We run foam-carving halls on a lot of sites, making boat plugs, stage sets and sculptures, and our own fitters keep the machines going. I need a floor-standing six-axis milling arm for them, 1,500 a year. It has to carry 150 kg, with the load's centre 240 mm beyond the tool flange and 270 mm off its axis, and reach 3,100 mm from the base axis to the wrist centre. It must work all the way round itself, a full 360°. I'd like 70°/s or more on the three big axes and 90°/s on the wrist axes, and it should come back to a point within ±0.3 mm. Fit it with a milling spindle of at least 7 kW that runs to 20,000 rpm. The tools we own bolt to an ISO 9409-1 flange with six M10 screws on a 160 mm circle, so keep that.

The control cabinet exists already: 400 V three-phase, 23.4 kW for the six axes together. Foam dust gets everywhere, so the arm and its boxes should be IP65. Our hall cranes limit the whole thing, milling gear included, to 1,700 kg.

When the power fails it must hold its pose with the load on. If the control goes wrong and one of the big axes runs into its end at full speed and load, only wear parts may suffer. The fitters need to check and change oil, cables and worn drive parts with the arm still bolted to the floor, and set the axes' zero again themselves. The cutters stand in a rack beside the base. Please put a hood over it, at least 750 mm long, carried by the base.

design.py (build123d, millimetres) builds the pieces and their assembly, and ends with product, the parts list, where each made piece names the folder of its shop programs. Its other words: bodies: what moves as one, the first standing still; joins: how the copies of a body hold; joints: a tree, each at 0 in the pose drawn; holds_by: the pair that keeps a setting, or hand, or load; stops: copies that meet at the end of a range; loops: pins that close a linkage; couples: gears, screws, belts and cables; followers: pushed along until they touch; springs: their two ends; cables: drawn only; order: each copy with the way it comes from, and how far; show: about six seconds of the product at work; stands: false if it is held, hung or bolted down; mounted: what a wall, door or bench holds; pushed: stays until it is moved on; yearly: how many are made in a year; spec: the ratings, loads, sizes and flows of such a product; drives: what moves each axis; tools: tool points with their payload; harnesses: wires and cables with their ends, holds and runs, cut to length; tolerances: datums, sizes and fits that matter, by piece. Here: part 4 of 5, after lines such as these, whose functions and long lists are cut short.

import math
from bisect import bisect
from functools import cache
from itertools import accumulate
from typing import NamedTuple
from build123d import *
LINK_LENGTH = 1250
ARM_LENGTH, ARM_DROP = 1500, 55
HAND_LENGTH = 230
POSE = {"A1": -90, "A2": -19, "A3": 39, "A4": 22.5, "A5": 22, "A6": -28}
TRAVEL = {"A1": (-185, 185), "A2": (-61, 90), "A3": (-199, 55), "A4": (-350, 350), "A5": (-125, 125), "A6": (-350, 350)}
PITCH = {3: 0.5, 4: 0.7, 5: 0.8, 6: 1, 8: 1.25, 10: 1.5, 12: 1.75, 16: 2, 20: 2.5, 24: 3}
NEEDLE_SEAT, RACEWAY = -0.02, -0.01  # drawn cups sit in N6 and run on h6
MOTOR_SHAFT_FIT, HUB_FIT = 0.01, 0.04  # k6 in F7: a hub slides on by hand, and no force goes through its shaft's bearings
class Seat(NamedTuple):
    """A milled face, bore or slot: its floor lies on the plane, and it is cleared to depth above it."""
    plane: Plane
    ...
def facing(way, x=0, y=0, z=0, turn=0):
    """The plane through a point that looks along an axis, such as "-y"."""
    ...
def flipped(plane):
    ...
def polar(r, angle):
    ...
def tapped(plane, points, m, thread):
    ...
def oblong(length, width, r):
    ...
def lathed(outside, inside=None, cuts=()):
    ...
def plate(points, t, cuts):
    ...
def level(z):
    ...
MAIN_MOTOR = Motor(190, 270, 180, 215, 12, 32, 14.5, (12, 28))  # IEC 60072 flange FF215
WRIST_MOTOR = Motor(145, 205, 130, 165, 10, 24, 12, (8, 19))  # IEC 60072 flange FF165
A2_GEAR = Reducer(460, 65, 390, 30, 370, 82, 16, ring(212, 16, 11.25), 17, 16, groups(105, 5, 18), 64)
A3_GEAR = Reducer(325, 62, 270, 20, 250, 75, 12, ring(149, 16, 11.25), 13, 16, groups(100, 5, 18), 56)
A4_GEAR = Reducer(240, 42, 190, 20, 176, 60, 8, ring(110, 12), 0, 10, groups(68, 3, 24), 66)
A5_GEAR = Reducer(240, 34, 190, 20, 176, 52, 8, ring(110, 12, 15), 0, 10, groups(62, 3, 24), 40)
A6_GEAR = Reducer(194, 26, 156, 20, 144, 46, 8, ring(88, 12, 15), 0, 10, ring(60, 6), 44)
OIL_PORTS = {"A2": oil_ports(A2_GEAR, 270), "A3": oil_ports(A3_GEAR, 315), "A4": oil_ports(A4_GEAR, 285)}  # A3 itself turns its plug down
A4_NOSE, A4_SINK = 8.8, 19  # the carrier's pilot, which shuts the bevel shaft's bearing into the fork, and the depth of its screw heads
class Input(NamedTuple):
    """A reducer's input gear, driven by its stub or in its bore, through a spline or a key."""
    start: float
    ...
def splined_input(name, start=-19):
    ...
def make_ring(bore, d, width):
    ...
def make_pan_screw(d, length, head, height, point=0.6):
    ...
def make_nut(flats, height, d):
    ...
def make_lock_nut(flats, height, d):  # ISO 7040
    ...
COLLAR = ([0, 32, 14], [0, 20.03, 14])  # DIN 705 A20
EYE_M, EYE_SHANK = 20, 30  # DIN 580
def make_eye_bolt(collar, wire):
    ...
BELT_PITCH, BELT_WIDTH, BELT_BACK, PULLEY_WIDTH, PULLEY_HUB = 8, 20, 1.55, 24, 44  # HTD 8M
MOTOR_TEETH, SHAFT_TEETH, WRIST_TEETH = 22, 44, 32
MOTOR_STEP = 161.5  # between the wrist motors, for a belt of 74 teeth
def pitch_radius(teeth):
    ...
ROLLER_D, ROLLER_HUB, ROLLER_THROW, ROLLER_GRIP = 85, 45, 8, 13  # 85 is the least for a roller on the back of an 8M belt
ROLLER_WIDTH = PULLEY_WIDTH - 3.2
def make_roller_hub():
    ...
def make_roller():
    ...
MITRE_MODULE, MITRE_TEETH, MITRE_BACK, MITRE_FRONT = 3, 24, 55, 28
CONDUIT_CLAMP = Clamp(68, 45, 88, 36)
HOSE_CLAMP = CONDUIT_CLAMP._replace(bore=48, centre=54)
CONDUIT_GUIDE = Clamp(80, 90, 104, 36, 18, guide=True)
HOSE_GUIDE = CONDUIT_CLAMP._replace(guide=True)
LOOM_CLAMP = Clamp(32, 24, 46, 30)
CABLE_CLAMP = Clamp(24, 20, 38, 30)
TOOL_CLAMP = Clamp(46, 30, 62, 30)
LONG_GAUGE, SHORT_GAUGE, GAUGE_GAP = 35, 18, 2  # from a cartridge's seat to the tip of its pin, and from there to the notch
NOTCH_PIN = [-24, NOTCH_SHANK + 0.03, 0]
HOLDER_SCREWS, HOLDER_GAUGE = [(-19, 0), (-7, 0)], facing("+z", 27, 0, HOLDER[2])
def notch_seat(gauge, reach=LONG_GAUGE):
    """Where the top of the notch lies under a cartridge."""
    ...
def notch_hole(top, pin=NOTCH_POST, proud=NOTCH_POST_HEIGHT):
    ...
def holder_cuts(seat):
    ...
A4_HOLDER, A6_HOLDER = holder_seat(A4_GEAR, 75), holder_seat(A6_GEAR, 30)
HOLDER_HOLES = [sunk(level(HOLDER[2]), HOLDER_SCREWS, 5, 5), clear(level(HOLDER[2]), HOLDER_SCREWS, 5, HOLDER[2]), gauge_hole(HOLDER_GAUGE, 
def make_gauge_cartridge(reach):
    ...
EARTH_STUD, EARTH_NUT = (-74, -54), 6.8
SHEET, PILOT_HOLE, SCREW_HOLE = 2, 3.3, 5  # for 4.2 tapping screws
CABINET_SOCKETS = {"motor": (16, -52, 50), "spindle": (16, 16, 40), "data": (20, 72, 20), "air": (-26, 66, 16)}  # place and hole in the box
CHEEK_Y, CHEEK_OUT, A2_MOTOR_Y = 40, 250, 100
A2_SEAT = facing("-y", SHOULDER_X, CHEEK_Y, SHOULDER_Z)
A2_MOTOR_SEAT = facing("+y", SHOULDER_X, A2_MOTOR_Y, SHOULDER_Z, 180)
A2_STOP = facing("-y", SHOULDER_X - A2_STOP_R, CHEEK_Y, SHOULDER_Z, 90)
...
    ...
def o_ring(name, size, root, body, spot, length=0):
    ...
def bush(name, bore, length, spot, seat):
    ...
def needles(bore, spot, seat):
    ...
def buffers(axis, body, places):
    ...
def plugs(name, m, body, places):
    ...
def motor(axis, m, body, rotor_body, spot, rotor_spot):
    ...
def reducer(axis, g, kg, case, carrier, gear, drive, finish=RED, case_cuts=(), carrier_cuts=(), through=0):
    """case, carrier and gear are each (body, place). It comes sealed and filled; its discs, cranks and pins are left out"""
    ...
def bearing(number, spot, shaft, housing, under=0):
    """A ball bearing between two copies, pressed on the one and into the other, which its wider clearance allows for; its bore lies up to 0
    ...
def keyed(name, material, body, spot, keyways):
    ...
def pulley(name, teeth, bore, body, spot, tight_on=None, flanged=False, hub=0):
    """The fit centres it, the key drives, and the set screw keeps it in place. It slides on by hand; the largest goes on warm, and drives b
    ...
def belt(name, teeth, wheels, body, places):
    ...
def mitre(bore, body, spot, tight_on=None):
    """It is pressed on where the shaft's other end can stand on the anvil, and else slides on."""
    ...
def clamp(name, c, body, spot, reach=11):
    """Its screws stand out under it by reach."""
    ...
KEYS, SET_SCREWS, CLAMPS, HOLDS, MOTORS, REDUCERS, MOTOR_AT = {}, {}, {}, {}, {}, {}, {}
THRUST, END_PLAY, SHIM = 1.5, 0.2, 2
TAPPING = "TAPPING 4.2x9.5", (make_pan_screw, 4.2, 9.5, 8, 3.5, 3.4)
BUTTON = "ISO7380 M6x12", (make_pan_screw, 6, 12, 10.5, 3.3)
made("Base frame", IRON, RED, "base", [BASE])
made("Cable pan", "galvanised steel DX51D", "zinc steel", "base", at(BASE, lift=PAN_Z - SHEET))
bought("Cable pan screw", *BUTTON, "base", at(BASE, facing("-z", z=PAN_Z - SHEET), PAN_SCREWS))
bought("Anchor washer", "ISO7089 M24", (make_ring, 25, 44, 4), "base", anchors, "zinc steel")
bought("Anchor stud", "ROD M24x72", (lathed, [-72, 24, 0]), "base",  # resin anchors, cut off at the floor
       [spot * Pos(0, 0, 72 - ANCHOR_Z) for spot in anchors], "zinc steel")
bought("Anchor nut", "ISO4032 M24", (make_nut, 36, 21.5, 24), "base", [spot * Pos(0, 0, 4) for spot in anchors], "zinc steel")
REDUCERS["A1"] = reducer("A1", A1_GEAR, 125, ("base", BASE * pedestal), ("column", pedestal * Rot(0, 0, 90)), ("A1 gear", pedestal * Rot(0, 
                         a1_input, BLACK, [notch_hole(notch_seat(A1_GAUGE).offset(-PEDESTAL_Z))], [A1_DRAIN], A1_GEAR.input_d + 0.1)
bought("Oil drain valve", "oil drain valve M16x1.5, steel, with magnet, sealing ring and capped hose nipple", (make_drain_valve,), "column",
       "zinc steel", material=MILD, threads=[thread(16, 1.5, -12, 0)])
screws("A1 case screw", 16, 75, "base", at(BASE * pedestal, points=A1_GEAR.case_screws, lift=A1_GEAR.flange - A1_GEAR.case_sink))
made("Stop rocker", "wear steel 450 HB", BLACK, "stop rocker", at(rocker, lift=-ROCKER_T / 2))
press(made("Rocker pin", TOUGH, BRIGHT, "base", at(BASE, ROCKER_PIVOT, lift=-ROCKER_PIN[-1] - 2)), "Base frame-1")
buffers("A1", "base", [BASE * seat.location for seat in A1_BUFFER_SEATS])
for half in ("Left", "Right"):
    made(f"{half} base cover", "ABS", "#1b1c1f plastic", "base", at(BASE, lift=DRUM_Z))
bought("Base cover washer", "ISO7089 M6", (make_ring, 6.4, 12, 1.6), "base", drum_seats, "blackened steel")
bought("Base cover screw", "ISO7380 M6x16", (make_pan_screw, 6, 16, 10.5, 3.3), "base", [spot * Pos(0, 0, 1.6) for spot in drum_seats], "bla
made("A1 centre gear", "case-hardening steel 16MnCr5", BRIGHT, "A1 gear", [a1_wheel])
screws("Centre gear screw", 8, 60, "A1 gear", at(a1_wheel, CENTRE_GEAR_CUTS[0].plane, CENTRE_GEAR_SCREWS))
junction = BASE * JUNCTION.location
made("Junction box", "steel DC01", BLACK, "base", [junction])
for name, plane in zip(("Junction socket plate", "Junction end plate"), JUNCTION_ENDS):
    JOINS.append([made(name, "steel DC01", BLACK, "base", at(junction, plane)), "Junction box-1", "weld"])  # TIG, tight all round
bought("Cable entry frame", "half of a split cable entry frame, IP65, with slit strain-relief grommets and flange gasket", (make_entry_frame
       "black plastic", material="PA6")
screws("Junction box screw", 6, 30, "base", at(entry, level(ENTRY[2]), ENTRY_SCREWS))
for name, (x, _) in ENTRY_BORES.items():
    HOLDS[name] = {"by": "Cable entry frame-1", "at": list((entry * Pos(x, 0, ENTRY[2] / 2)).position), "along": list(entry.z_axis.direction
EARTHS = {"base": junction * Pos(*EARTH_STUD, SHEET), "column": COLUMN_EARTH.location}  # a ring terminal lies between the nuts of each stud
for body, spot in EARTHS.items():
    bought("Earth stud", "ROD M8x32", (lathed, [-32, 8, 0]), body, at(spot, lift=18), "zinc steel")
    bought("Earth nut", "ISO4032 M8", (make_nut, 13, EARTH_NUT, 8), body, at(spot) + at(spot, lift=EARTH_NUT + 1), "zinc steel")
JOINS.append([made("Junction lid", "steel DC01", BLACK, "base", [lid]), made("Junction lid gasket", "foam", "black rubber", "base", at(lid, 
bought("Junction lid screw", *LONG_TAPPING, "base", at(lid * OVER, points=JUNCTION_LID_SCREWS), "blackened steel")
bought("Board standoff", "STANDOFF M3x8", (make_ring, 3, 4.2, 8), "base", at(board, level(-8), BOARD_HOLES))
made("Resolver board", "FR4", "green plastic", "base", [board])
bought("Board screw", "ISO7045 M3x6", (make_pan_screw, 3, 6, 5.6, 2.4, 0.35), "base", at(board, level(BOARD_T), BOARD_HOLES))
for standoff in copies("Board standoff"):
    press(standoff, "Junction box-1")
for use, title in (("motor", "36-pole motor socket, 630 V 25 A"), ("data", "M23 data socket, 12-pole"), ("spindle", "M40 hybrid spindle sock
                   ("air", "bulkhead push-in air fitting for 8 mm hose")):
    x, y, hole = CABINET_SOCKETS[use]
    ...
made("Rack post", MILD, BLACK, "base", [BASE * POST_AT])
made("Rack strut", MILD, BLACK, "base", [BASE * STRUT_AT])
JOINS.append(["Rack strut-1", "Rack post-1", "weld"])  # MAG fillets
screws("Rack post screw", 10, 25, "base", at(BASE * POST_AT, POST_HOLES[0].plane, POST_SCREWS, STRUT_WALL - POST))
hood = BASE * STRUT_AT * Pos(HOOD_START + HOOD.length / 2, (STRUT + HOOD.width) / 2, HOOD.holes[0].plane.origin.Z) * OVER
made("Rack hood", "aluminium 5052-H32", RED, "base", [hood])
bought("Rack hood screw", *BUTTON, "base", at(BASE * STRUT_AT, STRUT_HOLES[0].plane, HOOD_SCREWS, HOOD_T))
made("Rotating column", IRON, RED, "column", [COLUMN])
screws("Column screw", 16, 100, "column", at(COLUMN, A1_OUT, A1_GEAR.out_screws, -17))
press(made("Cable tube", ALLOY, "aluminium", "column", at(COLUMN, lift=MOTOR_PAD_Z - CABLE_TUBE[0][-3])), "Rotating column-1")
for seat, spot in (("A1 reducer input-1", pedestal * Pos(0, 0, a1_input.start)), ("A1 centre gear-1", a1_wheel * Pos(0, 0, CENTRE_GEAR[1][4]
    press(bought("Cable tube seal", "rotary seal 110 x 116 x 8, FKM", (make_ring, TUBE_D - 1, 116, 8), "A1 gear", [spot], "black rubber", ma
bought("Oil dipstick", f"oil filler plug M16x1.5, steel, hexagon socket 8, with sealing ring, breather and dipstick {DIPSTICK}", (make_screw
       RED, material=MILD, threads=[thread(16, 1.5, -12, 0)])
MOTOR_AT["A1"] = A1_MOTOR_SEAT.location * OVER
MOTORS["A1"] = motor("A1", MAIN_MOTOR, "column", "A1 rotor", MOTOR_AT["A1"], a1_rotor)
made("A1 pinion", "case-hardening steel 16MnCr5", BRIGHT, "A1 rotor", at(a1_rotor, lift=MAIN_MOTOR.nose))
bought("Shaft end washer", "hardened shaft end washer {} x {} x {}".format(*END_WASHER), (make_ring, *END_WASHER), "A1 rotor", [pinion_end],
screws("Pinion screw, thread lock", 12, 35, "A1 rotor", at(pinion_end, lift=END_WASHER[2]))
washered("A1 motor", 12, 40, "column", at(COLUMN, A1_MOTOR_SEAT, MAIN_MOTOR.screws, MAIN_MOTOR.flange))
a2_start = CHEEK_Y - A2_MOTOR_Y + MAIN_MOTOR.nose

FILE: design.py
REDUCERS["A2"] = reducer("A2", A2_GEAR, 95, ("column", A2_SEAT.location), ("link arm", LINK * facing("-y", y=CHEEK_Y).location), ("A2 rotor", A2_SEAT.location),
                         Input(a2_start, bore=(a2_start, MAIN_MOTOR.bore, a2_start + 56), key=MAIN_MOTOR.shaft), BLACK)
screws("A2 case screw", 16, 75, "column", at(COLUMN, A2_SEAT, A2_GEAR.case_screws, A2_GEAR.flange - A2_GEAR.case_sink))
MOTOR_AT["A2"] = A2_MOTOR_SEAT.location * OVER
MOTORS["A2"] = motor("A2", MAIN_MOTOR, "column", "A2 rotor", MOTOR_AT["A2"], MOTOR_AT["A2"] * Rot(0, 0, 180))
washered("A2 motor", 12, 40, "column", at(COLUMN, A2_MOTOR_SEAT, MAIN_MOTOR.screws, MAIN_MOTOR.flange))
made("Stop block", "wear steel 450 HB", BLACK, "column", [STOP_AT])
press(bought("Stop block dowel", "hardened dowel pin {} h6 x {}, steel, with a thread to draw it".format(*STOP_DOWEL), (lathed, [0, *STOP_DOWEL]), "column",
             at(COLUMN, A2_STOP, lift=-STOP_DOWEL[1] / 2), material="bearing steel 100Cr6"), "Rotating column-1")
screws("Stop block screw", 20, 70, "column", at(STOP_AT, STOP_SEATS.plane, STOP_SCREWS))
buffers("A2", "column", [STOP_AT * face.location for face in STOP_FACES])
for name, c, seat in (("column loom", HOSE_CLAMP, LOOM_SEAT), ("column motors", CABLE_CLAMP, MOTOR_CABLE_SEAT), ("column spindle", CABLE_CLAMP, SPINDLE_CABLE_SEAT),
                      ("column side", CONDUIT_CLAMP, DRESS_SEATS[0]), ("column front", CONDUIT_CLAMP, DRESS_SEATS[1])):
    clamp(name, c, "column", seat.location, 16 if c is CABLE_CLAMP else 11)

# counterbalance
made("Balancer barrel", IRON, BLACK, "balancer", [BALANCER])
for side, y in zip(("-y", "+y"), BRACKET_YS):
    spot = facing("-y", PIVOT.X, y + BRACKET / 2, SADDLE_Z).location
    made("Balancer bracket", STRONG, RED, "column", [spot])
    screws("Bracket screw", 20, 60, "column", at(spot, BRACKET_HOLES[0].plane, BRACKET_SCREWS), RED)
    made("Trunnion pin", TOUGH, RED, "column", at(COLUMN, facing(side, *PIVOT), lift=BRACKET_GAP / 2 - TRUNNION_REACH))
    screws("Trunnion screw, thread lock", 6, 16, "column", at(PLACES["Trunnion pin"][-1], level(TRUNNION_PIN[-1]), PIN_SCREWS), RED)
    bush("Trunnion bush", TRUNNION, 20, BALANCER * facing(side).offset(BARREL_BORE / 2 + 0.5).location, "Balancer barrel-1")
# For transport A2 and A3 are folded to -61 and 55, and three slings rise from the eyes, past the arm, to a spreader.
# The swivel eye on the cheek takes 690 kg; the bracket's takes 610 and the wall's 170, of the 860 that they bear aslant.
EYE_THREADS = [thread(EYE_M, PITCH[EYE_M], -EYE_SHANK, 0)]
bought("Eye bolt", f"eye bolt DIN580 M{EYE_M}, 1200 kg, steel C15E, zinc-plated", (make_eye_bolt, 40, 16), "column",
       [spot * Rot(0, 0, 50) for spot in at(PLACES["Balancer bracket"][0], BRACKET_HOLES[1].plane) + at(COLUMN, WALL_EYE)], "zinc steel",
       material="forged steel C15E", grams=450, threads=EYE_THREADS)
bought("Swivel eye bolt", f"swivel eye bolt M{EYE_M}, grade 10, 2300 kg in any direction", (make_eye_bolt, 45, 18), "column", at(COLUMN, CHEEK_EYE), RED,
       material="alloy steel", grams=550, threads=EYE_THREADS)
rear_cap, front_cap = BALANCER * Pos(0, 0, BARREL_ENDS[0] - CAP), BALANCER * Pos(0, 0, BARREL_ENDS[1] + CAP) * OVER
made("Balancer rear cap", STRONG, BLACK, "balancer", [rear_cap])
made("Balancer front cap", STRONG, BLACK, "balancer", [front_cap])
made("Rod guide", STRONG, BLACK, "balancer", [front_cap])
screws("Rod guide screw, thread lock", 6, 25, "balancer", at(front_cap, ROD_GUIDE_HOLES[0].plane, ROD_GUIDE_SCREWS))
for z in ROD_GUIDE[1][:-1:4]:
    bush("Rod guide bush", ROD_D, 40, front_cap * Pos(0, 0, z), "Rod guide-1")
bought("Tie rod", "ROD M12x615", (lathed, [-615, 12, 0]), "balancer", at(rear_cap, level(598), TIE_RODS), "blackened steel")  # grade 8.8
bought("Tie rod nut", "ISO7040 M12", (make_lock_nut, 18, 10.8, 12), "balancer", at(rear_cap * OVER, points=TIE_RODS) + at(front_cap * OVER, points=TIE_RODS), "zinc steel")
rod_start = ROD_LINE.length - EYE_LENGTH - ROD[-5]
made("Balancer rod", TOUGH, BRIGHT, "balancer rod", at(BALANCER, lift=rod_start), threads=[thread(ROD_THREAD, 2, *ROD[:3:2]), thread(ROD_THREAD, 2, *ROD[-3::2])])
made("Balancer piston", "steel C45", BRIGHT, "balancer rod", at(BALANCER, lift=rod_start - PISTON_SET_BACK), threads=[thread(ROD_THREAD, 2, *PISTON[1][::2], False)])
bought("Rod eye", "cylinder rod eye ISO 6982, bore 40, M33 x 2, with maintenance-free plain bearing", (make_rod_eye,), "balancer rod", at(BALANCER, lift=ROD_LINE.length), BLACK,
       material="steel C45", threads=[thread(ROD_THREAD, 2, -EYE_LENGTH, EYE_THREAD - EYE_LENGTH, False)])
SPRING_ENDS = {name: (rod_start - PISTON_SET_BACK + PISTON[0][2] + step, BARREL_ENDS[1] - CAP_SPIGOT - step) for name, step in zip(SPRINGS, (0, SPRING_STEP))}


def coil(name):  # the room that the coil fills
    (wire, outside, *_), (low, high) = SPRINGS[name], SPRING_ENDS[name]
    return make_ring(outside - 2 * wire, outside, high - low)


def make_outer_spring():
    return coil("outer")


def make_inner_spring():
    return coil("inner")


for name, (low, _) in SPRING_ENDS.items():
    made(f"{name.title()} spring", "spring steel 51CrV4", "blackened steel", "balancer", at(BALANCER, lift=low))

# link arm and A3
made("Link arm", CAST_ALLOY, RED, "link arm", [LINK])
for hub, spots in zip(("Shoulder", "Elbow"), LINK_SPOTS):
    washered(hub, 16, 60, "link arm", at(LINK, spots.plane, spots.points))
made("Heel pin", TOUGH, RED, "link arm", at(LINK, HEEL_FACE, lift=-HEEL_PIN[2]))
screws("Heel pin screw, thread lock", 6, 16, "link arm", at(LINK, HEEL_FACE, PIN_SCREWS, PIN_HEAD_T), RED)
duct = LINK * DUCT.location
made("Cable cover", MILD, RED, "link arm", [duct])
screws("Cable cover screw", 6, 16, "link arm", at(duct, level(DUCT_COVER), DUCT_SCREWS), RED)
for name, x in zip(("link low", "link high"), INNER_CLAMPS):
    clamp(name, HOSE_CLAMP, "link arm", duct * Pos(x, 0) * OVER, DUCT_COVER)
made("Clamp post", ALLOY, BLACK, "link arm", [duct * Pos(OUTER_CLAMPS[0], 0, DUCT_COVER)])
clamp("dress low", CONDUIT_CLAMP, "link arm", duct * Pos(OUTER_CLAMPS[0], 0, DUCT_COVER + CLAMP_POST[2]), CLAMP_POST[2] + 11)
clamp("dress high", CONDUIT_GUIDE, "link arm", duct * Pos(OUTER_CLAMPS[1], 0, DUCT_COVER), DUCT_COVER)
MOTOR_AT["A3"] = ARM * A3_MOTOR_SEAT.location * OVER * Rot(0, 0, 90)
REDUCERS["A3"] = reducer("A3", A3_GEAR, 52, ("arm", ARM * A3_SEAT.location), ("link arm", LINK * Pos(0, 0, LINK_LENGTH) * A3_SEAT.location),
                         ("A3 rotor", ARM * A3_SEAT.location * Rot(0, 0, 90)), splined_input("A3"))
screws("A3 case screw", 12, 70, "arm", at(ARM, A3_SEAT, A3_GEAR.case_screws, A3_GEAR.flange - A3_GEAR.case_sink))
made("Arm housing", CAST_ALLOY, RED, "arm", [ARM])
buffers("A3", "arm", [ARM * seat.location for seat in A3_BUFFER_SEATS])
plugs("Inspection plug", 24, "arm", [ARM * seat.location for seat in BELT_PLUGS])
MOTORS["A3"] = motor("A3", MAIN_MOTOR, "arm", "A3 rotor", MOTOR_AT["A3"], MOTOR_AT["A3"])
made("A3 input shaft", TOUGH, BRIGHT, "A3 rotor", at(MOTOR_AT["A3"], lift=MAIN_MOTOR.nose))
screws("Draw screw, thread lock", 12, 200, "A3 rotor", at(PLACES["A3 input shaft"][0], lift=DRAW_SEAT))  # with sealant under its head
washered("A3 motor", 12, 40, "arm", at(ARM, A3_MOTOR_SEAT, MAIN_MOTOR.screws, MAIN_MOTOR.flange))


# wrist motors and drive shafts
def ahead(x, roll=0):
    return FORE * facing("+x", x, turn=roll).location


spacers = {}
for axis, seat in WRIST_MOTOR_SEATS.items():
    MOTOR_AT[axis] = ARM * seat.location * OVER
    MOTORS[axis] = motor(axis, WRIST_MOTOR, "arm", f"{axis} rotor", MOTOR_AT[axis], MOTOR_AT[axis] * Rot(0, 0, POSE["A4"] if axis == "A6" else 90))
    washered("Wrist motor", 10, 35, "arm", at(ARM, seat, WRIST_MOTOR.screws, WRIST_MOTOR.flange))
for axis, x, spot in (("A4", A4_BELT_X, Pos(0, 0, A4_BELT_X + PULLEY_WIDTH - ARM_REAR) * OVER), ("A5", A5_BELT_X, Pos(0, 0, A5_BELT_X - ARM_REAR))):
    pulley("Motor pulley", MOTOR_TEETH, WRIST_MOTOR.bore, f"{axis} rotor", MOTOR_AT[axis] * Rot(0, 0, 90) * spot, flanged=True, hub=A4_BELT_X - A5_BELT_X)
    spacers[f"{axis} motor"] = spacer(WRIST_MOTOR.shaft, A5_BELT_X - COUPLING_X, f"{axis} rotor", MOTOR_AT[axis] * Rot(0, 0, 90) * Pos(0, 0, WRIST_MOTOR.nose), slotted=True)
    pulley("Shaft pulley", SHAFT_TEETH, 70, f"{axis} shaft", ahead(x), made(f"{axis} pulley hub", "steel C45", BRIGHT, f"{axis} shaft", [ahead(x)]))
    belt("Motor belt", 74, [(0, 0, pitch_radius(MOTOR_TEETH)), (MOTOR_STEP, 0, pitch_radius(SHAFT_TEETH))], "arm",
         [MOTOR_AT[axis] * Pos(0, 0, x + 2 - ARM_REAR) * Rot(0, 0, -90 if axis == "A4" else 90)])
hub_bearings = [bearing(6010, ahead(SHAFT_WALL[0] + x), "A4 pulley hub-1", "Arm housing-1") for x in (0, 16)]
inner_hub_bearing = bearing(6907, ahead(A4_BELT_X + A4_HUB[1][2]), "A5 pulley hub-1", "A4 pulley hub-1")
hub_needles = needles(35, ahead(A4_BELT_X + A4_HUB[1][-3]), "A4 pulley hub-1")
for axis, (x, _) in TUBE_X.items():
    made(f"{axis} drive tube", TOUGH, BRIGHT, f"{axis} shaft", [ahead(x)])
keyed("A6 drive shaft", "hardened shaft steel", "A6 rotor", ahead(A6_SHAFT_X[0], POSE["A4"]), A6_SHAFT_KEYS)
set_screw(made("A6 coupling", "steel C45", BRIGHT, "A6 rotor", [ahead(COUPLING_X, POSE["A4"])]), COUPLING_HOLE, WRIST_MOTOR.shaft)
keyed("A5 bevel shaft", TOUGH, "A5 shaft", ahead(BEVEL_SHAFT_X), BEVEL_SHAFT_KEYS)
steady = needles(20, ahead(A5_BELT_X + A5_HUB[1][-3]), "A5 pulley hub-1")  # with the two in the bevel shaft, it lifts the A6 shaft's whirling speed above 4000 rpm
bevel_end = BEVEL_SHAFT_X + BEVEL_SHAFT[0][-1]
bevel_needles = [needles(20, ahead(BEVEL_SHAFT_X + z), "A5 bevel shaft-1") for z in (BEVEL_SHAFT[1][2] - 20, BEVEL_SHAFT[1][-3])]
bevel_seal = seal((20, 26, 4), ahead(bevel_end - 4), "A5 bevel shaft-1")
# The A6 shaft is borne and located on both sides of its gear, and floats in its coupling as the arm warms.
bought("Thrust bearing", "axial needle bearing AXK2035 with two washers, 20 x 35 x 4", (make_ring, 20.2, 35, 4), "A6 rotor", [ahead(bevel_end)], material="bearing steel 100Cr6")
a6_collar = collar("A6 rotor", ahead(bevel_end + 4, POSE["A4"]), A6_SHAFT_D)
hub_washer = thrust_washer("A6 rotor", ahead(COUPLING_X + COUPLING[0][-1]))  # keeps both hubs and their bearings from creeping back

# extension and A4
made("Arm extension", CAST_ALLOY, RED, "arm", [ahead(ARM_NOSE)])
washered("Extension", 10, 40, "arm", at(ARM, NOSE_SPOTS.plane, NOSE_SCREWS), RED)
made("Wrist housing", CAST_ALLOY, RED, "arm", [ahead(WRIST_START, -90)])
washered("Wrist housing", 10, 100, "arm", at(ahead(WRIST_START), WRIST_SCREW_SEAT, EXTENSION_SCREWS))
guide_bracket = ahead(WRIST_START, -90) * GUIDE_SEAT.location * Rot(0, 0, 180) * GUIDE_FLANGE.location.inverse()
made("Hose guide bracket", "steel DC01", BLACK, "arm", [guide_bracket])
screws("Guide bracket screw", 6, 16, "arm", at(guide_bracket, GUIDE_FLANGE, GUIDE_SCREWS, GUIDE_BRACKET.t))
clamp("wrist guide", HOSE_GUIDE, "arm", guide_bracket * GUIDE_FLOOR.location)
bought("Guide nut", "ISO4032 M6", (make_nut, 10, 5.2, 6), "arm", at(guide_bracket, flipped(GUIDE_FLOOR), HOSE_GUIDE.screws, GUIDE_BRACKET.t), "zinc steel")
a4_case, a4_carrier = (ahead(WRIST_START + WRIST_HOUSING_LENGTH, roll) for roll in (0, POSE["A4"]))
REDUCERS["A4"] = reducer("A4", A4_GEAR, 18, ("arm", a4_case), ("fork", a4_carrier), ("A4 shaft", a4_case),
                         Input(-19, (-70, (43, A4_TIP), -57, A4_TIP), (-70, 37, -19, 42 + NEEDLE_SEAT, A4_GEAR.flange), "A4"), case_cuts=holder_cuts(A4_HOLDER), through=55)
tail_needles = needles(35, a4_case * Pos(0, 0, -19), "A4 reducer input-1")  # the bevel shaft's second bearing
fork_seal = seal((40, 55, 7), a4_carrier * Pos(0, 0, A4_GEAR.height - 1), "A4 reducer carrier-1")
screws("A4 case screw", 8, 60, "arm", at(a4_case, level(A4_GEAR.flange), A4_GEAR.case_screws), RED)
screws("Fork screw", 10, 80, "fork", at(a4_carrier * OVER, level(A4_GEAR.pilot_length - 1 - A4_SINK), A4_GEAR.out_screws))

# fork, side belts and A5
made("Wrist fork", CAST_ALLOY, RED, "fork", [FORK])

buffers("A5", "fork", [FORK * seat.location for seat in A5_BUFFER_SEATS])
bevel_bearing = bearing(6307, ahead(BEVEL_SHAFT_X + BEVEL_SHAFT[0][-5]), "A5 bevel shaft-1", "Wrist fork-1")
pilot_bearing = bearing(6904, ahead(ARM_LENGTH + PILOT_BEARING_X), "A6 drive shaft-1", "Wrist fork-1", 0.01)
spacers["pilot"] = spacer(20, PILOT_BEARING_X - A6_APEX + MITRE_FRONT, "A6 rotor", ahead(ARM_LENGTH + A6_APEX - MITRE_FRONT))
BEVELS = {"A5": [mitre(35, "A5 shaft", ahead(ARM_LENGTH + A5_APEX), "A5 bevel shaft-1")], "A6": [mitre(20, "A6 rotor", ahead(ARM_LENGTH + A6_APEX, POSE["A4"]), "A6 drive shaft-1")]}
made("Bearing block", ALLOY, "aluminium", "fork", at(FORK, BLOCK_FACE))
o_ring("Block O-ring", 130, BLOCK_GLAND, "fork", FORK * BLOCK_FACE.offset(BLOCK_GLAND_Z).location, BLOCK_STEP)
screws("Bearing block screw", 6, 20, "fork", at(FORK, BLOCK_FACE, BLOCK_SCREWS, BLOCK_FLANGE))
block_bearings, block_seals, side_pulleys, rollers = {}, {}, {}, {}
for axis, x, y, turn in (("A5", A5_APEX, A5_BELT_Y, POSE["A4"]), ("A6", A6_APEX, A6_BELT_Y, 0)):
    body, outward = f"{axis} cross shaft", FORK * facing("-y", x, turn=turn).location
    shaft = keyed(body, TOUGH, body, outward * Pos(0, 0, MITRE_FRONT), CROSS_KEYS[axis])
    BEVELS[axis].append(mitre(20, body, outward * OVER, shaft))
    block_bearings[axis] = [bearing(6004, outward * Pos(0, 0, z - BLOCK_FACE.origin.Y), shaft, "Bearing block-1") for z in (-BLOCK_DEPTH, BLOCK_FLANGE - 12)]
    block_seals[axis] = seal((20, 35, 7), outward * Pos(0, 0, 14 - BLOCK_DEPTH - BLOCK_FACE.origin.Y), "Bearing block-1")
    top = BLOCK_FLANGE - round(BLOCK_FACE.origin.Y)
    spacers[axis] = [spacer(20, length, body, outward * Pos(0, 0, z)) for z, length in ((MITRE_BACK, SHIM), (top, -y - top))]
    side_pulleys[axis] = [pulley("Cross shaft pulley", WRIST_TEETH, 20 + HUB_FIT, body, outward * Pos(0, 0, -y))]
    title, rise, length = f"eccentric belt tension roller {ROLLER_D}, throw {ROLLER_THROW}, with sealed bearing", A6_BELT_Y - y, {"A5": 55, "A6": 30}[axis]
    (spot,) = at(FORK, ROLLER_SEATS[axis], [(ROLLER_THROW, 0)], rise)
    middle, r = (FORK.inverse() * spot).position, pitch_radius(WRIST_TEETH)
    wheels = sorted([(-x, 0, r), (middle.X - x, middle.Z, -ROLLER_D / 2 - BELT_BACK)], key=lambda wheel: wheel[1])
    belt(f"{axis} wrist belt", WRIST_BELTS[axis], [(0, 0, r), *wheels], "fork", at(FORK, facing("-y", x, y), lift=2))
    rollers[axis] = [bought("Tension roller hub", title, (make_roller_hub,), "fork", [spot], material="steel C45"),
                     bought("Tension roller", title, (make_roller,), f"{axis} roller", at(spot, lift=(PULLEY_WIDTH - ROLLER_WIDTH) / 2), material="bearing steel 100Cr6")]
    screws(f"{axis} roller screw, thread lock", 10, length, "fork", at(FORK, ROLLER_SEATS[axis], lift=rise + ROLLER_GRIP))
bought("Roller spacer", "steel spacer sleeve 10.5 x 20 x 26", (make_ring, 10.5, 20, A6_BELT_Y - A5_BELT_Y), "fork", at(FORK, ROLLER_SEATS["A5"]), material=MILD)
made("Wrist cover gasket", "rubber NBR", "black rubber", "fork", at(FORK, COVER_FACE))
made("Wrist cover", CAST_ALLOY, RED, "fork", at(FORK, COVER_FACE, lift=GASKET_FITTED))
JOINS.append([bought("Rating plate", "blank rating plate {} x {} x 1, black anodised aluminium, self-adhesive".format(*RATING_PLATE), (plate, oblong(*RATING_PLATE), 1, []), "fork",
                     at(PLACES["Wrist cover"][0], RATING_PAD), BLACK, material="aluminium"), "Wrist cover-1", "glue"])
screws("Wrist cover screw", 6, 20, "fork", at(FORK, COVER_FACE, COVER_SCREWS, GASKET_FITTED + COVER_EDGE), RED)
for body, frame, seats in (("fork", FORK, FORK_PLUGS), ("swing", SWING, SWING_PLUGS)):  # the gears run at up to 11 m/s, in oil ISO VG 150
    plugs("Oil plug", 16, body, [frame * seat.location for seat in seats])  # A4 turns those of the wrist up to fill, and down to drain
made("Swing housing", CAST_ALLOY, RED, "swing", [SWING])
a5_line, a6_line = FORK * facing("-y", turn=POSE["A4"]).location, SWING * facing("-y").location
keyed("A5 input shaft", "case-hardening steel 16MnCr5", "A5 input", a5_line * Pos(0, 0, PULLEY_WIDTH - A5_BELT_Y - THROUGH_SHAFT[-1]), THROUGH_KEYS)
side_pulleys["A5"].append(pulley("Wrist pulley", WRIST_TEETH, 20 + HUB_FIT, "A5 input", a5_line * Pos(0, 0, -A5_BELT_Y), flanged=True))
REDUCERS["A5"] = reducer("A5", A5_GEAR, 17, ("swing", SWING * A5_SEAT.location), ("fork", FORK * A5_SEAT.location), ("A5 input", a5_line * OVER * Pos(0, 0, A5_SEAT_Y)),
                         splined_input("A5 input"), case_cuts=[notch_hole(Plane(A5_SEAT.location.inverse() * notch_seat(A5_GAUGE).location), NOTCH_PIN, 16)],
                         carrier_cuts=[Seat(level(A5_GEAR.height - 8), CARRIER_PILOT, 8), tapped(level(A5_GEAR.height), FORK_CAP_SCREWS, 6, 11)])
screws("A5 case screw", 8, 50, "swing", at(SWING, A5_SEAT, A5_GEAR.case_screws, A5_GEAR.flange))
washered("A5 carrier", 10, 40, "fork", at(FORK, FORK_CAP_SEAT, A5_GEAR.out_screws))
made("Carrier spigot", ALLOY, "aluminium", "fork", at(FORK, FORK_CAP_SEAT, lift=-CARRIER_SPIGOT[4]))
made("Fork cap", ALLOY, RED, "fork", at(PLACES["Carrier spigot"][0], lift=CARRIER_SPIGOT[-1]))
bought("Fork cap screw", "ISO7380 M6x60", (make_pan_screw, 6, 60, 10.5, 3.3), "fork", at(PLACES["Fork cap"][0], FORK_CAP_HOLES[0].plane, FORK_CAP_SCREWS), RED)
journal = a6_line * Pos(0, 0, -JOURNAL_Y)
made("Swing journal", "steel C45", BRIGHT, "swing", [journal])
o_ring("Journal O-ring", 72, JOURNAL_GLAND, "swing", journal * Pos(0, 0, JOURNAL_GLAND_Z))
screws("Journal screw, thread lock", 6, 30, "swing", at(journal, SLEEVE_HOLES[1].plane, JOURNAL_SCREWS))
swing_bearing = bearing(6822, journal * Pos(0, 0, SLEEVE[0][-3] - 16), "Swing journal-1", "Wrist fork-1")  # it stands 0.5 off its shoulder: the reducer locates the swing housing

# A6
keyed("A6 hollow shaft", TOUGH, "A6 hollow shaft", a6_line * Pos(0, 0, MITRE_FRONT), HOLLOW_KEYS)
journal_bearings = [bearing(6907, journal * Pos(0, 0, z), "A6 hollow shaft-1", "Swing journal-1") for z in (0, SLEEVE[1][-3])]
journal_seal = seal((35, 50, 7), journal * Pos(0, 0, 12), "Swing journal-1")
spacers["swing"] = spacer(35, SHIM, "A6 hollow shaft", journal * Pos(0, 0, -SHIM))
hollow_needles = needles(20, a6_line * Pos(0, 0, MITRE_FRONT + HOLLOW_SHAFT[1][2]), "A6 hollow shaft-1")
hollow_seal = seal((20, 26, 4), a6_line * Pos(0, 0, MITRE_FRONT + HOLLOW_LENGTH - 4), "A6 hollow shaft-1")
a5_washers = [thrust_washer("A5 input", a5_line * Pos(0, 0, z - THRUST)) for z in (MITRE_FRONT - END_PLAY, -A5_BELT_Y)]  # locate the A5 input shaft on the hollow shaft
a5_collar = collar("A5 input", a5_line * Pos(0, 0, MITRE_FRONT - END_PLAY - THRUST - COLLAR[0][-1]), THROUGH_SHAFT[5])
side_pulleys["A6"].append(pulley("Hollow shaft pulley", WRIST_TEETH, 40 + HUB_FIT, "A6 hollow shaft", a6_line * Pos(0, 0, -A6_BELT_Y), flanged=True))
face = HAND * facing("+x").location
a6_x = A6_SEAT.origin.X
REDUCERS["A6"] = reducer("A6", A6_GEAR, 10, ("swing", SWING * A6_SEAT.location), ("flange", face * Pos(0, 0, a6_x - HAND_LENGTH) * Rot(0, 0, 30)), ("A6 input", SWING * A6_SEAT.location),
                         Input(MITRE_BACK - a6_x, (MITRE_FRONT - a6_x, 35.01), key=35), case_cuts=holder_cuts(A6_HOLDER))
screws("A6 case screw", 8, 40, "swing", at(SWING, A6_SEAT, A6_GEAR.case_screws, A6_GEAR.flange), RED)
BEVELS["swing"] = [mitre(35, "A6 hollow shaft", a6_line * OVER, "A6 hollow shaft-1"), mitre(35, "A6 input", SWING * facing("-x").location)]
made("Tool flange", TOUGH, "blackened steel", "flange", [face])
screws("Flange screw", 10, 35, "flange", at(face, FLANGE_CUTS[1].plane, A6_GEAR.out_screws))
press(bought("Flange dowel", "ISO2338 10x20", (lathed, [0, 10, 20]), "flange", at(face, level(-10), TOOL_PIN)), "Tool flange-1")

# mastering
holders = {"arm": a4_case * A4_HOLDER.location, "swing": SWING * A6_SEAT.location * A6_HOLDER.location}
for body, spot in holders.items():
    made("Gauge holder", MILD, RED, body, [spot])
    screws("Gauge holder screw", 5, 30, body, at(spot, HOLDER_HOLES[0].plane, HOLDER_SCREWS), RED)
for body, frame, seat, reach in (("column", COLUMN, A1_GAUGE, LONG_GAUGE), ("link arm", LINK, A2_GAUGE, LONG_GAUGE), ("link arm", LINK, A3_GAUGE, LONG_GAUGE),
                                 ("arm", holders["arm"], HOLDER_GAUGE, LONG_GAUGE), ("fork", FORK, A5_GAUGE, LONG_GAUGE), ("swing", holders["swing"], HOLDER_GAUGE, SHORT_GAUGE)):
    bought(f"Gauge cartridge {reach}", f"mastering gauge cartridge M8, reach {reach}, with sprung pin and cap", (make_gauge_cartridge, reach), body, at(frame, seat), RED,
           material="steel C45", threads=[thread(8, 1.25, -10, 0)])
for name, host, frame, top in (("Notch post", "A1 reducer case-1", BASE, notch_seat(A1_GAUGE)), ("Notch post", "Rotating column-1", COLUMN, A2_NOTCH),
                               ("Notch post", "Arm housing-1", ARM, A3_NOTCH), ("Notch pin", "Wrist fork-1", FORK, A4_NOTCH),
                               ("Notch pin", "A5 reducer case-1", SWING, notch_seat(A5_GAUGE)), ("Notch pin", "Tool flange-1", face, A6_NOTCH)):
    press(made(name, "steel C45", "blackened steel", body_of(host), at(frame, top)), host)

# spindle
made("Adapter disc", ALLOY, "aluminium", "flange", [face])
bought("Adapter washer", "hardened washer ISO 7092, 10.5 x 18 x 1.6", (make_ring, 10.5, 18, 1.6), "flange", at(face, level(ADAPTER_T), TOOL_SCREWS), material="steel C45")
screws("Adapter screw", 10, 35, "flange", at(face, level(ADAPTER_T), TOOL_SCREWS, 1.6))  # engaged 13.4, of the 12 to 14 that the flange allows
made("Adapter cheek", ALLOY, "aluminium", "flange", [TOOL * facing("-y", y=y + CHEEK_T / 2).location for y in (-CHEEK_MIDDLE, CHEEK_MIDDLE)])
bought("Cross dowel", f"cross dowel nut M8, {CROSS_DOWEL} x {CHEEK_T - 1}, steel", (make_cross_dowel,), "flange", [cheek * spot for cheek in PLACES["Adapter cheek"] for spot in CHEEK_DOWELS],
       "blackened steel", material=MILD, threads=[thread(8, PITCH[8], -CROSS_DOWEL / 2, CROSS_DOWEL / 2, False)])
screws("Cheek screw", 8, 40, "flange", at(face, ADAPTER_BACK[1].plane, ADAPTER_BACK[1].points))
mount, spindle = TOOL * facing("+x", MOUNT_X).location, TOOL * Pos(SPINDLE_X, 0)
made("Spindle plate", ALLOY, "aluminium", "flange", [mount])
screws("Spindle plate screw", 8, 40, "flange", at(mount, MOUNT_CUTS[0].plane, MOUNT_SCREWS))
screws("Spindle screw", 8, 35, "flange", [spot * OVER for spot in at(mount, points=SPINDLE_SCREWS)])
SPINDLE_UNIT = "air-cooled milling spindle motor, 8 kW, 6.4 N m, 24000 rpm, 380 V, ISO 30, with encoder and shrink-fit holder"

bought("Spindle motor", SPINDLE_UNIT, (make_spindle_body,), "flange", [spindle], BLACK, material="aluminium", grams=22000, threads=threads(*SPINDLE_HOLES))
bought("Spindle rotor", SPINDLE_UNIT, (make_spindle_shaft,), "spindle rotor", [spindle], material="alloy steel", grams=7000)
bought("Foam cutter", "ball-nose foam cutter 20 x 180", (make_cutter,), "spindle rotor", [spindle], material="tool steel")
top, guard = mount * MOUNT_END_HOLES[0].plane.location, spindle * facing("-x", SPINDLE / 2 + SHEET).location
made("Spindle top plate", ALLOY, "aluminium", "flange", [top])
screws("Top plate screw", 8, 25, "flange", at(top, level(TOP_T), TOP_SCREWS))
clamp("tool hose", TOOL_CLAMP, "flange", top * TOOL_CLAMP_SEAT.location)
made("Spindle guard", "steel DC01", RED, "flange", [guard])
bought("Guard screw", *BUTTON, "flange", at(guard * OVER, points=GUARD_SCREWS))
bought("Spindle plug", "spindle plug, power, signal and air, with locking lever", (make_spindle_plug,), "flange", [spindle * Pos(SPINDLE_PLUG)], "#2fa35a plastic", material="PA6", grams=200)
press("Foam cutter-1", "Spindle rotor-1")  # shrunk into the holder
press("Spindle plug-1", "Spindle motor-1")  # its locking lever holds it

# elbow box
load = ARM * LOAD_MOUNT.location
box = load * Pos(*BOX_AT, FOOT_T)
made("Front box bracket", ALLOY, BLACK, "arm", [load])
made("Rear box bracket", ALLOY, BLACK, "arm", [load])
made("Elbow box", "steel DC01", "#77787a paint", "arm", [box])
washered("Load mount", 12, 35, "arm", at(load, level(FOOT_T + SHEET), LOAD_SCREWS))
made("Elbow box lid", "steel DC01", RED, "arm", [box * Pos(2, 0, 170) * OVER])
bought("Elbow lid screw", *TAPPING, "arm", [s for h in ELBOW_BOX.holes[-2:] for s in at(box, h.plane, h.points)], "zinc steel")
terminal = load * Pos(*TERMINAL_AT, FOOT_T + SHEET)
bought("Terminal and valve unit", "field terminal unit, 630 V 32 A, with 24 V air valves and inputs, IP65", (make_terminal_unit,), "arm", [terminal], "black plastic", material="PA6", grams=3500)
screws("Terminal unit screw", 6, 16, "arm", at(terminal, level(4), TERMINAL_SCREWS))
reel = load * Pos(*REEL_AT, FOOT_T + SHEET)
bought("Hose retractor", "retractor reel, 60 N over 700 mm, with cord and hose sling", (make_hose_retractor,), "arm", [reel], "black plastic", material="PA6", grams=900)
screws("Retractor screw", 6, 16, "arm", at(reel, level(4), REEL_SCREWS))
bought("Elbow box nut", "ISO4032 M6", (make_nut, 10, 5.2, 6), "arm",
       at(terminal * OVER, level(SHEET), TERMINAL_SCREWS) + at(reel * OVER, level(SHEET), REEL_SCREWS) + at(load, flipped(HOSE_ANCHOR), HOSE_CLAMP.screws, SHEET), "zinc steel")
for name, c in (("loom", LOOM_CLAMP), ("dress", CONDUIT_CLAMP), ("front", LOOM_CLAMP), ("rear", LOOM_CLAMP)):
    clamp(f"arm {name}", c, "arm", load * ARM_CLAMPS[name].location)
clamp("hose guide", HOSE_GUIDE, "arm", load * HOSE_SEAT.location)
clamp("box hose", HOSE_CLAMP, "arm", load * HOSE_ANCHOR.location)


# ================================================================ order of assembly
# Cap screws are grade 12.9; on aluminium they are torqued as grade 8.8, which leaves 130 MPa under a washer.
# Gears and pulleys that fit tight are warmed to 120 degrees C and slid on. Nothing is pressed onto a motor's shaft.
# Splines, and the sliding end of the A6 shaft, are packed with MoS2 grease.
def toward(frame, way):
    return list((frame * facing(way).location).z_axis.direction)


def put(names, way=1, travel=300):
    """One step; a way of 1 or -1 is along the first copy's own axis."""
    names = copies(names) if isinstance(names, str) else copies(*names)
    return {"put": names, "from": list(spot_of(names[0]).z_axis.direction * way) if isinstance(way, int) else way, "travel": travel}


def driven(*names, travel=110):
    """Screws, keys and pins, each along its own axis: a step for each direction."""
    ways = {}
    for copy in copies(*names):
        ways.setdefault((copy.rpartition("-")[0], *(round(v, 3) for v in spot_of(copy).z_axis.direction)), []).append(copy)
    return [put(same, 1, travel) for same in ways.values()]


def group(name, first, *steps):
    return {"group": name, "steps": [{"put": copies(first) if isinstance(first, str) else first}, *steps]}


def bolted(*names, travel=110):
    return driven(*[f"{name} {kind}" for name in names for kind in ("washer", "screw")], travel=travel)


def wrist_motor_bolted(axis):
    first = 4 * list(WRIST_MOTOR_SEATS).index(axis)
    return [put(copies(f"Wrist motor {kind}")[first:first + 4], 1, 230) for kind in ("washer", "screw")]


def opened(*names):
    return [put(CLAMPS[name][0][0], 1, 40) for name in names]


def shut(*names):
    steps = []
    for name in names:
        (_, *caps), pair, length = CLAMPS[name]
        lift = list(spot_of(pair[0]).z_axis.direction * (length + 25))
        steps += [put(cap, 1, 40) for cap in caps]
        steps.append({"put": pair, "path": [lift, [600 * v for v in FROM_ASIDE[name]]]} if name in FROM_ASIDE else put(pair, 1, length + 45))
    return steps


def clamped(*names):
    return opened(*names) + shut(*names)


def stretched(name):
    return {"put": copies(name), "in_place": "opened"}


def keys(name, *which):
    return driven(*[KEYS[name][k] for k in which], travel=6)


def fixed(hub, way=1, travel=300):
    """A hub goes on its shaft, and its set screw is tightened."""
    return [put(hub, way, travel), put(SET_SCREWS[hub], 1, 32)]


def fixed_in_case(hub):
    screw = SET_SCREWS[hub]
    return [put(hub), {"put": [screw], "path": [list(spot_of(screw).z_axis.direction * 36), list(spot_of(hub).z_axis.direction * 100)]}]


UP, LEFT, RIGHT = [0, 0, 1], [0, 1, 0], [0, -1, 0]
FRONT, BACK, BELT_SIDE = toward(FORE, "+x"), toward(FORE, "-x"), toward(FORK, "-y")
FROM_ASIDE = {"column loom": RIGHT, "column motors": BACK, "arm loom": RIGHT, "arm dress": RIGHT}  # clamps that face a casting or motor
LOOM_CLAMPS = "column loom", "column motors", "arm loom", "arm front", "arm rear"
DRESS_CLAMPS = "column spindle", "column side", "column front", "dress low", "arm dress"
ORDER = [
    group("base frame", "Base frame", put("Cable pan", -1), *driven("Cable pan screw")),
    {"put": ["@base frame"]}, *driven("A1 buffer"), put("Stop rocker", UP), put("Rocker pin", 1, 110),
    group("A1 gear", REDUCERS["A1"], put("Cable tube seal-1", -1), put("A1 centre gear"), put("Cable tube seal-2"), *driven("Centre gear screw", "Notch post-1", "Oil drain valve")),
    put("@A1 gear", UP), *driven("A1 case screw", "Anchor stud", "Anchor washer", "Anchor nut"),
    group("junction", "Junction box", put("Junction socket plate"), put("Junction end plate"), put("Board standoff", -1), put("Resolver board"),
          *driven("Board screw", *[f"Cabinet {use} socket" for use in CABINET_SOCKETS]), *driven(*[f"Lock nut M{hole}" for *_, hole in CABINET_SOCKETS.values()])),
    put("@junction", toward(BASE, "-x")), *driven("Cable entry frame-1", "Junction box screw-1", "Junction box screw-3", "Earth stud-1", "Earth nut-1"), put("Earth nut-2"),
    group("rack", "Rack post", put("Rack strut")), put("@rack", toward(BASE, "-x")), *driven("Rack post screw"),
    put("Rack hood", toward(hood, "-y")), *driven("Rack hood screw"),
    put("Rotating column", UP), *driven("Column screw", "Oil dipstick", "Gauge cartridge 35-1", "Earth stud-2", "Earth nut-3"), put("Earth nut-4"), put("Cable tube"),
    *opened("column loom", "column motors", "column spindle", "column side", "column front"),
    *[group(f"{axis} reducer", REDUCERS[axis], *driven(*copies("Reducer plug")[k:k + 2])) for axis, k in zip(OIL_PORTS, (0, 2, 4))],
    put("@A2 reducer", RIGHT), *driven("A2 case screw"), put(MOTORS["A2"], -1), *bolted("A2 motor"),
    put("Stop block dowel"), put("Stop block", RIGHT), *driven("Stop block screw", "Notch post-2"), *driven("A2 buffer", travel=20),
    put("Link arm", RIGHT), *bolted("Shoulder"), *driven("Gauge cartridge 35-2", "Gauge cartridge 35-3", travel=70),
    put("Balancer bracket", UP), *driven("Bracket screw"),
    group("front cap", "Balancer front cap", put("Rod guide", -1), *driven("Rod guide screw, thread lock"), put("Rod guide bush-1", -1), put("Rod guide bush-2")),
    # The counterbalance is closed under a press; a split sleeve between cap and eye holds its rod out until the pins are in.
    group("counterbalance", "Balancer piston", put("Balancer rod"), put("Inner spring", 1, 700), put("Outer spring", 1, 700), put("Balancer barrel", 1, 700),
          put("@front cap", toward(BALANCER, "+z"), 400), put("Balancer rear cap", -1), put("Tie rod", 1, 700), *driven("Tie rod nut"), put("Rod eye"), *driven("Trunnion bush")),
    put("@counterbalance", toward(BALANCER, "-z"), 900), *driven("Trunnion pin", "Heel pin", travel=130),
    *driven("Trunnion screw, thread lock", "Heel pin screw, thread lock", travel=20),
    group("A1 motor", MOTORS["A1"], put("A1 pinion"), *driven("Shaft end washer", "Pinion screw, thread lock")), put("@A1 motor", UP, 650), *bolted("A1 motor"), *driven("Eye bolt", "Swivel eye bolt"),

    group("A4 hub", "A4 pulley hub", put(hub_bearings[0]), put(hub_bearings[1]), put(inner_hub_bearing, -1), put(hub_needles),
          *fixed("Shaft pulley-1", -1), put("A5 pulley hub", -1), put(steady), *fixed("Shaft pulley-2", -1)),
    group("A3 motor", MOTORS["A3"], put("A3 input shaft"), *driven("Draw screw, thread lock", travel=240)),
    *[group(f"{axis} motor", MOTORS[axis], put(spacers[f"{axis} motor"]), *fixed(wheel, FRONT)) for axis, wheel in zip(TUBE_X, copies("Motor pulley"))],
    group("A6 motor", MOTORS["A6"], *fixed("A6 coupling-1"), put(KEYS["A6 drive shaft"][0], FRONT, 60)),
    # Each belt goes in through its motor's bore, and slides onto the large pulley. The motor comes in nearer the middle, picks the belt up, and is moved out into its pilot.
    group("arm", "Arm housing", put("@A4 hub", BACK),
          *[step for axis, band, way in zip(TUBE_X, copies("Motor belt"), ("-z", "+z")) for step in (
              {"put": [band], "in_place": "threaded"},
              {"put": [f"@{axis} motor"], "path": [[travel * v for v in line] for travel, line in ((6, BACK), (20, toward(FORE, way)), (200, BACK))]}, *wrist_motor_bolted(axis))],
          put("@A3 reducer", RIGHT), *driven("A3 case screw", "Notch post-3", "Inspection plug"), *driven("A3 buffer", travel=20),
          put("@A3 motor", LEFT), *bolted("A3 motor", travel=300), put("A5 drive tube", FRONT, 600), put("A4 drive tube", FRONT, 1100)),
    put("@arm", LEFT), *bolted("Elbow"),

    group("bevel shafts", "A5 bevel shaft", put(bevel_needles[0], -1), put(bevel_needles[1]), put(bevel_seal), put(bevel_bearing), *keys("A5 bevel shaft", 0),
          *fixed(BEVELS["A5"][0]), put("A6 drive shaft", -1, 450), put("Thrust bearing"), *fixed(a6_collar),
          *keys("A6 drive shaft", 1), *fixed(BEVELS["A6"][0]), put(spacers["pilot"]), put(pilot_bearing)),
    # Each shaft takes its outer bearing under the press, and goes in with it; the inner one follows while the shaft stands on the anvil.
    *[group(f"{axis} cross shaft", f"{axis} cross shaft", put(block_bearings[axis][1])) for axis in CROSS_SHAFTS],
    group("hollow shaft", "A6 hollow shaft", put(journal_bearings[1], -1)),
    group("cross shafts", "Bearing block", stretched("Block O-ring"), *[step for axis in ("A5", "A6") for step in (
        put(block_seals[axis], -1), put(f"@{axis} cross shaft", BELT_SIDE), put(block_bearings[axis][0], -1), put(spacers[axis][0], -1), put(spacers[axis][1]),
        *keys(f"{axis} cross shaft", 0, 1), *fixed(BEVELS[axis][1]))]),
    group("A6 gear", REDUCERS["A6"], *fixed(BEVELS["swing"][1])),
    group("tool flange", "Tool flange", *driven("Flange dowel", "Notch pin-3")),
    group("swing", "Swing housing", put("@A6 gear", toward(SWING, "+x")), *driven("A6 case screw"), put(REDUCERS["A5"]), *driven("A5 case screw", "Notch pin-2"),
          put("@tool flange", toward(HAND, "+x")), *driven("Flange screw", "Oil plug-3", "Oil plug-4")),
    group("journal", "Swing journal", put(journal_seal, -1), put(swing_bearing, -1), stretched("Journal O-ring"), put("@hollow shaft", BELT_SIDE), put(journal_bearings[0], -1),
          put(hollow_needles), put(hollow_seal), put(spacers["swing"], -1), *keys("A6 hollow shaft", 0, 1), *fixed(BEVELS["swing"][0]),
          put("A5 input shaft"), put(a5_washers[0], -1), put(a5_washers[1]), *fixed(a5_collar, -1), *keys("A5 input shaft", 0)),
    group("extension", "Arm extension", put("Wrist housing"), *bolted("Wrist housing", travel=150), put("@A4 reducer", FRONT), *driven("A4 case screw"), put(tail_needles), put(fork_seal)),
    group("wrist", "Wrist fork", *driven("A5 buffer", "Notch pin-1"), put("@bevel shafts", BACK), put("@cross shafts", BELT_SIDE), *driven("Bearing block screw"), put("@swing", toward(FORK, "+x")),
          put("Carrier spigot"), *bolted("A5 carrier"), put("Fork cap"), *driven("Fork cap screw"),
          # The fork's cheek is warmed to 80 degrees C, and the journal slides in with its bearing.
          put("@journal", BELT_SIDE), *driven("Journal screw, thread lock"), *[step for axis in ("A6", "A5") for wheel in side_pulleys[axis][::-1] for step in fixed_in_case(wheel)],
          # Each slack belt is hooked over its flanged pulley and slid onto the plain one; then its roller goes in, and is turned until the belt is taut.
          {"put": copies("A6 wrist belt"), "in_place": "threaded"}, put(rollers["A6"]), *driven("A6 roller screw, thread lock"),
          {"put": copies("A5 wrist belt"), "in_place": "threaded"}, put("Roller spacer"), put(rollers["A5"]), *driven("A5 roller screw, thread lock"),
          put("Wrist cover gasket"), put("Wrist cover"), put("Rating plate"), *driven("Wrist cover screw", "Oil plug-1", "Oil plug-2"), put("@extension", BACK, 1300), *driven("Fork screw", travel=620)),
    # The tubes' free ends sag 1.3, and the cones catch 1.7; the hubs are turned by hand until the splines find their gaps.
    put("@wrist", FRONT, 1250),
    *[{"put": [c for c in copies(f"Extension {kind}") if spot_of(c).position.Y * side > 0], "path": [[42 * v for v in BACK], [0, 250 * side, 0]]}
      for kind in ("washer", "screw") for side in (1, -1)],
    # The A6 motor slides in on two guide studs, while the tool flange is turned until the key finds its slot.
    put(hub_washer, BACK), put("@A6 motor", BACK), *wrist_motor_bolted("A6"),

    *driven("Gauge holder", "Gauge holder screw", "Gauge cartridge 35-4", "Gauge cartridge 35-5", "Gauge cartridge 18", travel=40),
    group("adapter", "Adapter disc", put("Adapter cheek", toward(HAND, "+x")),
          *[put(copies("Cross dowel")[k:k + len(CHEEK_DOWELS)], toward(TOOL, way), 30) for k, way in ((0, "-y"), (len(CHEEK_DOWELS), "+y"))], *driven("Cheek screw")),
    put("@adapter", toward(HAND, "+x")), *bolted("Adapter"),
    put("Spindle plate"), *driven("Spindle plate screw"), put(["Spindle motor", "Spindle rotor"], toward(TOOL, "+x")), *driven("Spindle screw", travel=45),
    put("Spindle top plate"), put("Spindle guard", -1), *driven("Top plate screw", "Guard screw"), put("Foam cutter", -1), put("Spindle plug"), *opened("tool hose"),
    put("Hose guide bracket", LEFT), *driven("Guide bracket screw"), *clamped("wrist guide"), *driven("Guide nut"),
    group("front bracket", "Front box bracket", *opened("arm loom", "arm dress", "arm front")), group("rear bracket", "Rear box bracket", *opened("arm rear")),
    group("elbow box", "Elbow box", put("Terminal and valve unit"), put("Hose retractor"), *opened("box hose"), *driven("Terminal unit screw", "Retractor screw", *copies("Elbow box nut")[:-2])),
    *[put(name, toward(load, "+z")) for name in ("@front bracket", "@rear bracket", "@elbow box")], *bolted("Load mount"), *clamped("hose guide"),

    # The loom is drawn in, coiled by hand through the openings of the base, and laid in its open clamps;
    # those of the cable cover are shut on it through the link arm's windows, before the cover goes on.
    *shut(*LOOM_CLAMPS), group("cable cover", "Cable cover", *clamped("link low", "link high")), put("@cable cover", RIGHT), *driven("Cable cover screw"),
    put("Clamp post"), *opened("dress low"), *clamped("dress high"),
    # Then the dress pack and the spindle hose.
    *shut(*DRESS_CLAMPS, "box hose", "tool hose"), *driven(*copies("Elbow box nut")[-2:]), *driven("Cable entry frame-2", "Junction box screw-2", "Junction box screw-4"),
    put("Elbow box lid", -1), *driven("Elbow lid screw"),
    put("Left base cover", toward(BASE, "+y"), 600), put("Right base cover", toward(BASE, "-y"), 600), *bolted("Base cover", travel=40),
    group("junction lid", "Junction lid", put("Junction lid gasket")), put("@junction lid", toward(BASE, "-x")), *driven("Junction lid screw")]


# ================================================================ wiring
# All supplies come from the cabinet, which holds their fuses, guards each motor against overload, and has to be started again by hand;
# its stop circuit cuts the drives and lets the brakes fall. Base and column have earth studs; the arm is earthed by its four motors.
#   Motor socket: six amplifiers on a 600 V link, 14 A each to A1, A2 and A3 and 7 A each to A4, A5 and A6; 24 V, up to 1.5 A to each brake.
#   Data socket: 24 V, 0.25 A and RS-422 to the resolver board, which excites and reads each motor's resolver and winding sensor.
#   Spindle socket: the inverter, 380 V, 18 A; 24 V, 1 A for valves, fan and sensors; air at 6 bar; all by way of the elbow box.
# The resolver cables' screens reach the earthed junction box through the board's screws; the other screens are clamped in their plugs' metal hoods.
# Under the base, the bundles lie in a free coil that winds and unwinds with A1, so that the tube takes little twist
# A loop in the elbow box stores the spindle hose that A4 and A6 wind round the wrist, and the retractor draws it back
DATA_NETS = "+24V", "GND", "TX_P", "TX_N", "RX_P", "RX_N"
COLOURS = "white", "brown", "green", "yellow", "grey", "pink", "blue", "red"  # DIN 47100
CONDUIT, HOSE = "conduit 52", "conduit 36"


def resolver_nets(axis):
    """By pin of the board's plug, in the order of the cable's pairs; the last is the screen."""
    return {1: "EXC_P", 2: "EXC_N", 7: f"SIN_{axis}_P", 6: f"SIN_{axis}_N", 9: f"COS_{axis}_P", 10: f"COS_{axis}_N", 5: f"TEMP_{axis}_P", 8: "GND", 3: "CHASSIS"}


def via(frame, *points):
    return [list((frame * Pos(p)).position) for p in points]


def end(on, by, frame, point, out, leaves=None, **more):
    return {"on": on, "by": by, "at": via(frame, point)[0], "out": toward(frame, out), **({"exit": toward(frame, leaves)} if leaves else {}), **more}


def power_cable(kind, a, b, name, amps, first=1, brake=True):
    cores = [(f"{name} U", "black", amps), (f"{name} V", "brown", amps), (f"{name} W", "grey", amps), ("PE", "green-yellow", 0),
             *[(f"{name} brake{pole}", colour, 1.5) for pole, colour in (("+", "red"), ("-", "blue")) if brake]]
    return {"kind": f"{kind} screened robot cable 600 V", "from": a, "to": b,
            "cores": [[net, str(first + k), str(1 + k), colour, load] for k, (net, colour, load) in enumerate(cores)]}


def signal_cable(a, b, nets, first=1, amps=0.05, mm2=0.25):
    return {"kind": f"{len(nets)}x{mm2} screened twisted-pair robot cable", "from": a, "to": b,
            "cores": [[net, str(first + k), str(1 + k), COLOURS[k], amps] for k, net in enumerate(nets)]}


def resolver_cable(axis):
    return {"kind": "8x0.25 screened twisted-pair robot cable", "from": f"board {axis}", "to": f"{axis} resolver",
            "cores": [[net, str(pin), str(1 + k), (*COLOURS, "bare")[k], 0.05] for k, (pin, net) in enumerate(resolver_nets(axis).items())]}

def cabinet_end(use, by, **more):
    return end(f"Cabinet {use} socket-1", by, PLACES[f"Cabinet {use} socket"][0], (0, 0, -10), "-z", **more)


def holds(*names):
    return {name: HOLDS[name] for name in names}


def breakout(frame, point, way):
    return {"at": via(frame, point)[0], "along": toward(frame, way)}


def covered(cover, *run):
    return {"via": list(run), "cover": cover}


def coiled(y, r, z, riser):
    """From the entry frame once round A1, and up the tube."""
    turn = [(*polar(r * share, angle), z + rise) for angle, share, rise in ((90, 1, 0), (30, 1, 0), (-30, 1, 0), (-90, 0.95, 5), (-150, 0.8, 25), (-200, 0.5, 65))]
    return via(BASE, (-330, y, 50), *turn, (*riser, 230), (*riser, 440))


def to_motor(axis, start, lengths, *points):
    return [[start, length, *points, f"{axis} {plug}"] for plug, length in zip(("power", "resolver"), lengths)]


MOTOR_CABLES = dict(zip(TRAVEL, ("6x2.5", "6x2.5", "6x4", "6x1.5", "6x1.5", "6x1.5")))  # that of A3 lies in a bundle of four
PLUG_EXIT = {"A1": "-z", "A2": None, "A3": "+y", "A4": "+z", "A5": "+z", "A6": "+z"}
TOOL_NETS = "TOOL 24V", "TOOL 0V", "ENC_A", "ENC_B", "CLAMPED", "RELEASED", "HOT", "VALVE"
UNIT_FACE, PLUG_GLAND = TERMINAL[0] / 2, PLACES["Spindle plug"][0] * Pos(0, 36, MOUNT_Z[1] - TOOL_CLAMP.centre - SPINDLE_PLUG[2])
HARNESSES = [
    {"name": "Data lead", "after": "Junction box screw-1",
     "ends": {"socket": cabinet_end("data", "solder"), "board": {"board": "Resolver board-1", "ref": "J7"}},
     "runs": [["socket", 175, *via(junction, (-70, 56, 78)), "board"]],
     "cables": [signal_cable("socket", "board", DATA_NETS, amps=0.25)]},
    {"name": "Robot loom", "after": CLAMPS["hose guide"][1][0],
     "ends": {"cabinet": cabinet_end("motor", "heavy-duty", amps=25),
              **{f"{body} earth": end(stud, "ring M8", spot, (0, 0, EARTH_NUT), out, row=toward(spot, "+z"))
                 for (body, spot), stud, out in zip(EARTHS.items(), copies("Earth stud"), ("-x", "+y"))},
              **{f"board {a}": {"board": "Resolver board-1", "ref": f"J{k + 1}", "keyed": "numbered sleeve"} for k, a in enumerate(TRAVEL)},
              **{f"{a} {plug}": end(MOTORS[a][0], "M23", MOTOR_AT[a], (MAIN_MOTOR if a < "A4" else WRIST_MOTOR).socket(side), "+x", PLUG_EXIT[a], keyed="coded insert")
                 for a in TRAVEL for plug, side in (("power", 1), ("resolver", -1))}},
     "holds": holds("base loom", "base motors", "link low", "link high", *LOOM_CLAMPS),
     "runs": [covered("ties", "cabinet", 185, "base loom"), covered("ties", "cabinet", 235, "base motors"),
              ["cabinet", 90, "base earth"], ["column motors", 310, [30, 150, 815], "column earth"],
              *[[f"board {a}", 245, *via(junction, (x, 8, 104)), "base motors" if a < "A3" else "base loom"] for a, x in zip(TRAVEL, (100, 114, 26, 38, 50, 62))],
              covered("braid", "base motors", 1820, *coiled(15, 150, 50, (22, -18)), "column motors"),
              *to_motor("A1", "column motors", (395, 345), [10, 85, 800]), *to_motor("A2", "column motors", (545, 515), [55, 150, 865], [45, 265, 860]),
              covered("braid", "base loom", 2095, *coiled(60, 190, 45, (-24, -10)), [50, -70, 535], "column loom"),
              covered(HOSE, "column loom", 900, [255, -345, 450], [335, -385, 560], *via(LINK, (45, -370, 100)), "link low"),
              covered(HOSE, "link low", 572, "link high"),
              covered("braid", "link high", 870, *via(LINK, (5, -395, 1110), (50, -470, 1210), (200, -370, 1180)), "arm loom"),
              covered("braid", "arm loom", 445, *via(load, (390, 0, -25), (370, 145, -24)), "arm front"),
              covered("braid", "arm front", 420, "arm rear"),
              *to_motor("A3", "arm front", (610, 440)),
              *[run for a, z, lengths in (("A4", 140, (245, 260)), ("A6", 20, (420, 390)), ("A5", -130, (530, 560)))
                for run in to_motor(a, "arm rear", lengths, *via(ARM, (-250, 190, z)))]],
     "wires": [["PE", f"cabinet.{pin}", f"{body} earth.1", "4 mm2 flex green-yellow"] for pin, body in zip((4, 10), EARTHS)],
     "cables": [cable for k, a in enumerate(TRAVEL) for cable in (
         power_cable(MOTOR_CABLES[a], "cabinet", f"{a} power", a, 14 if a < "A4" else 7, 6 * k + 1), resolver_cable(a))]},
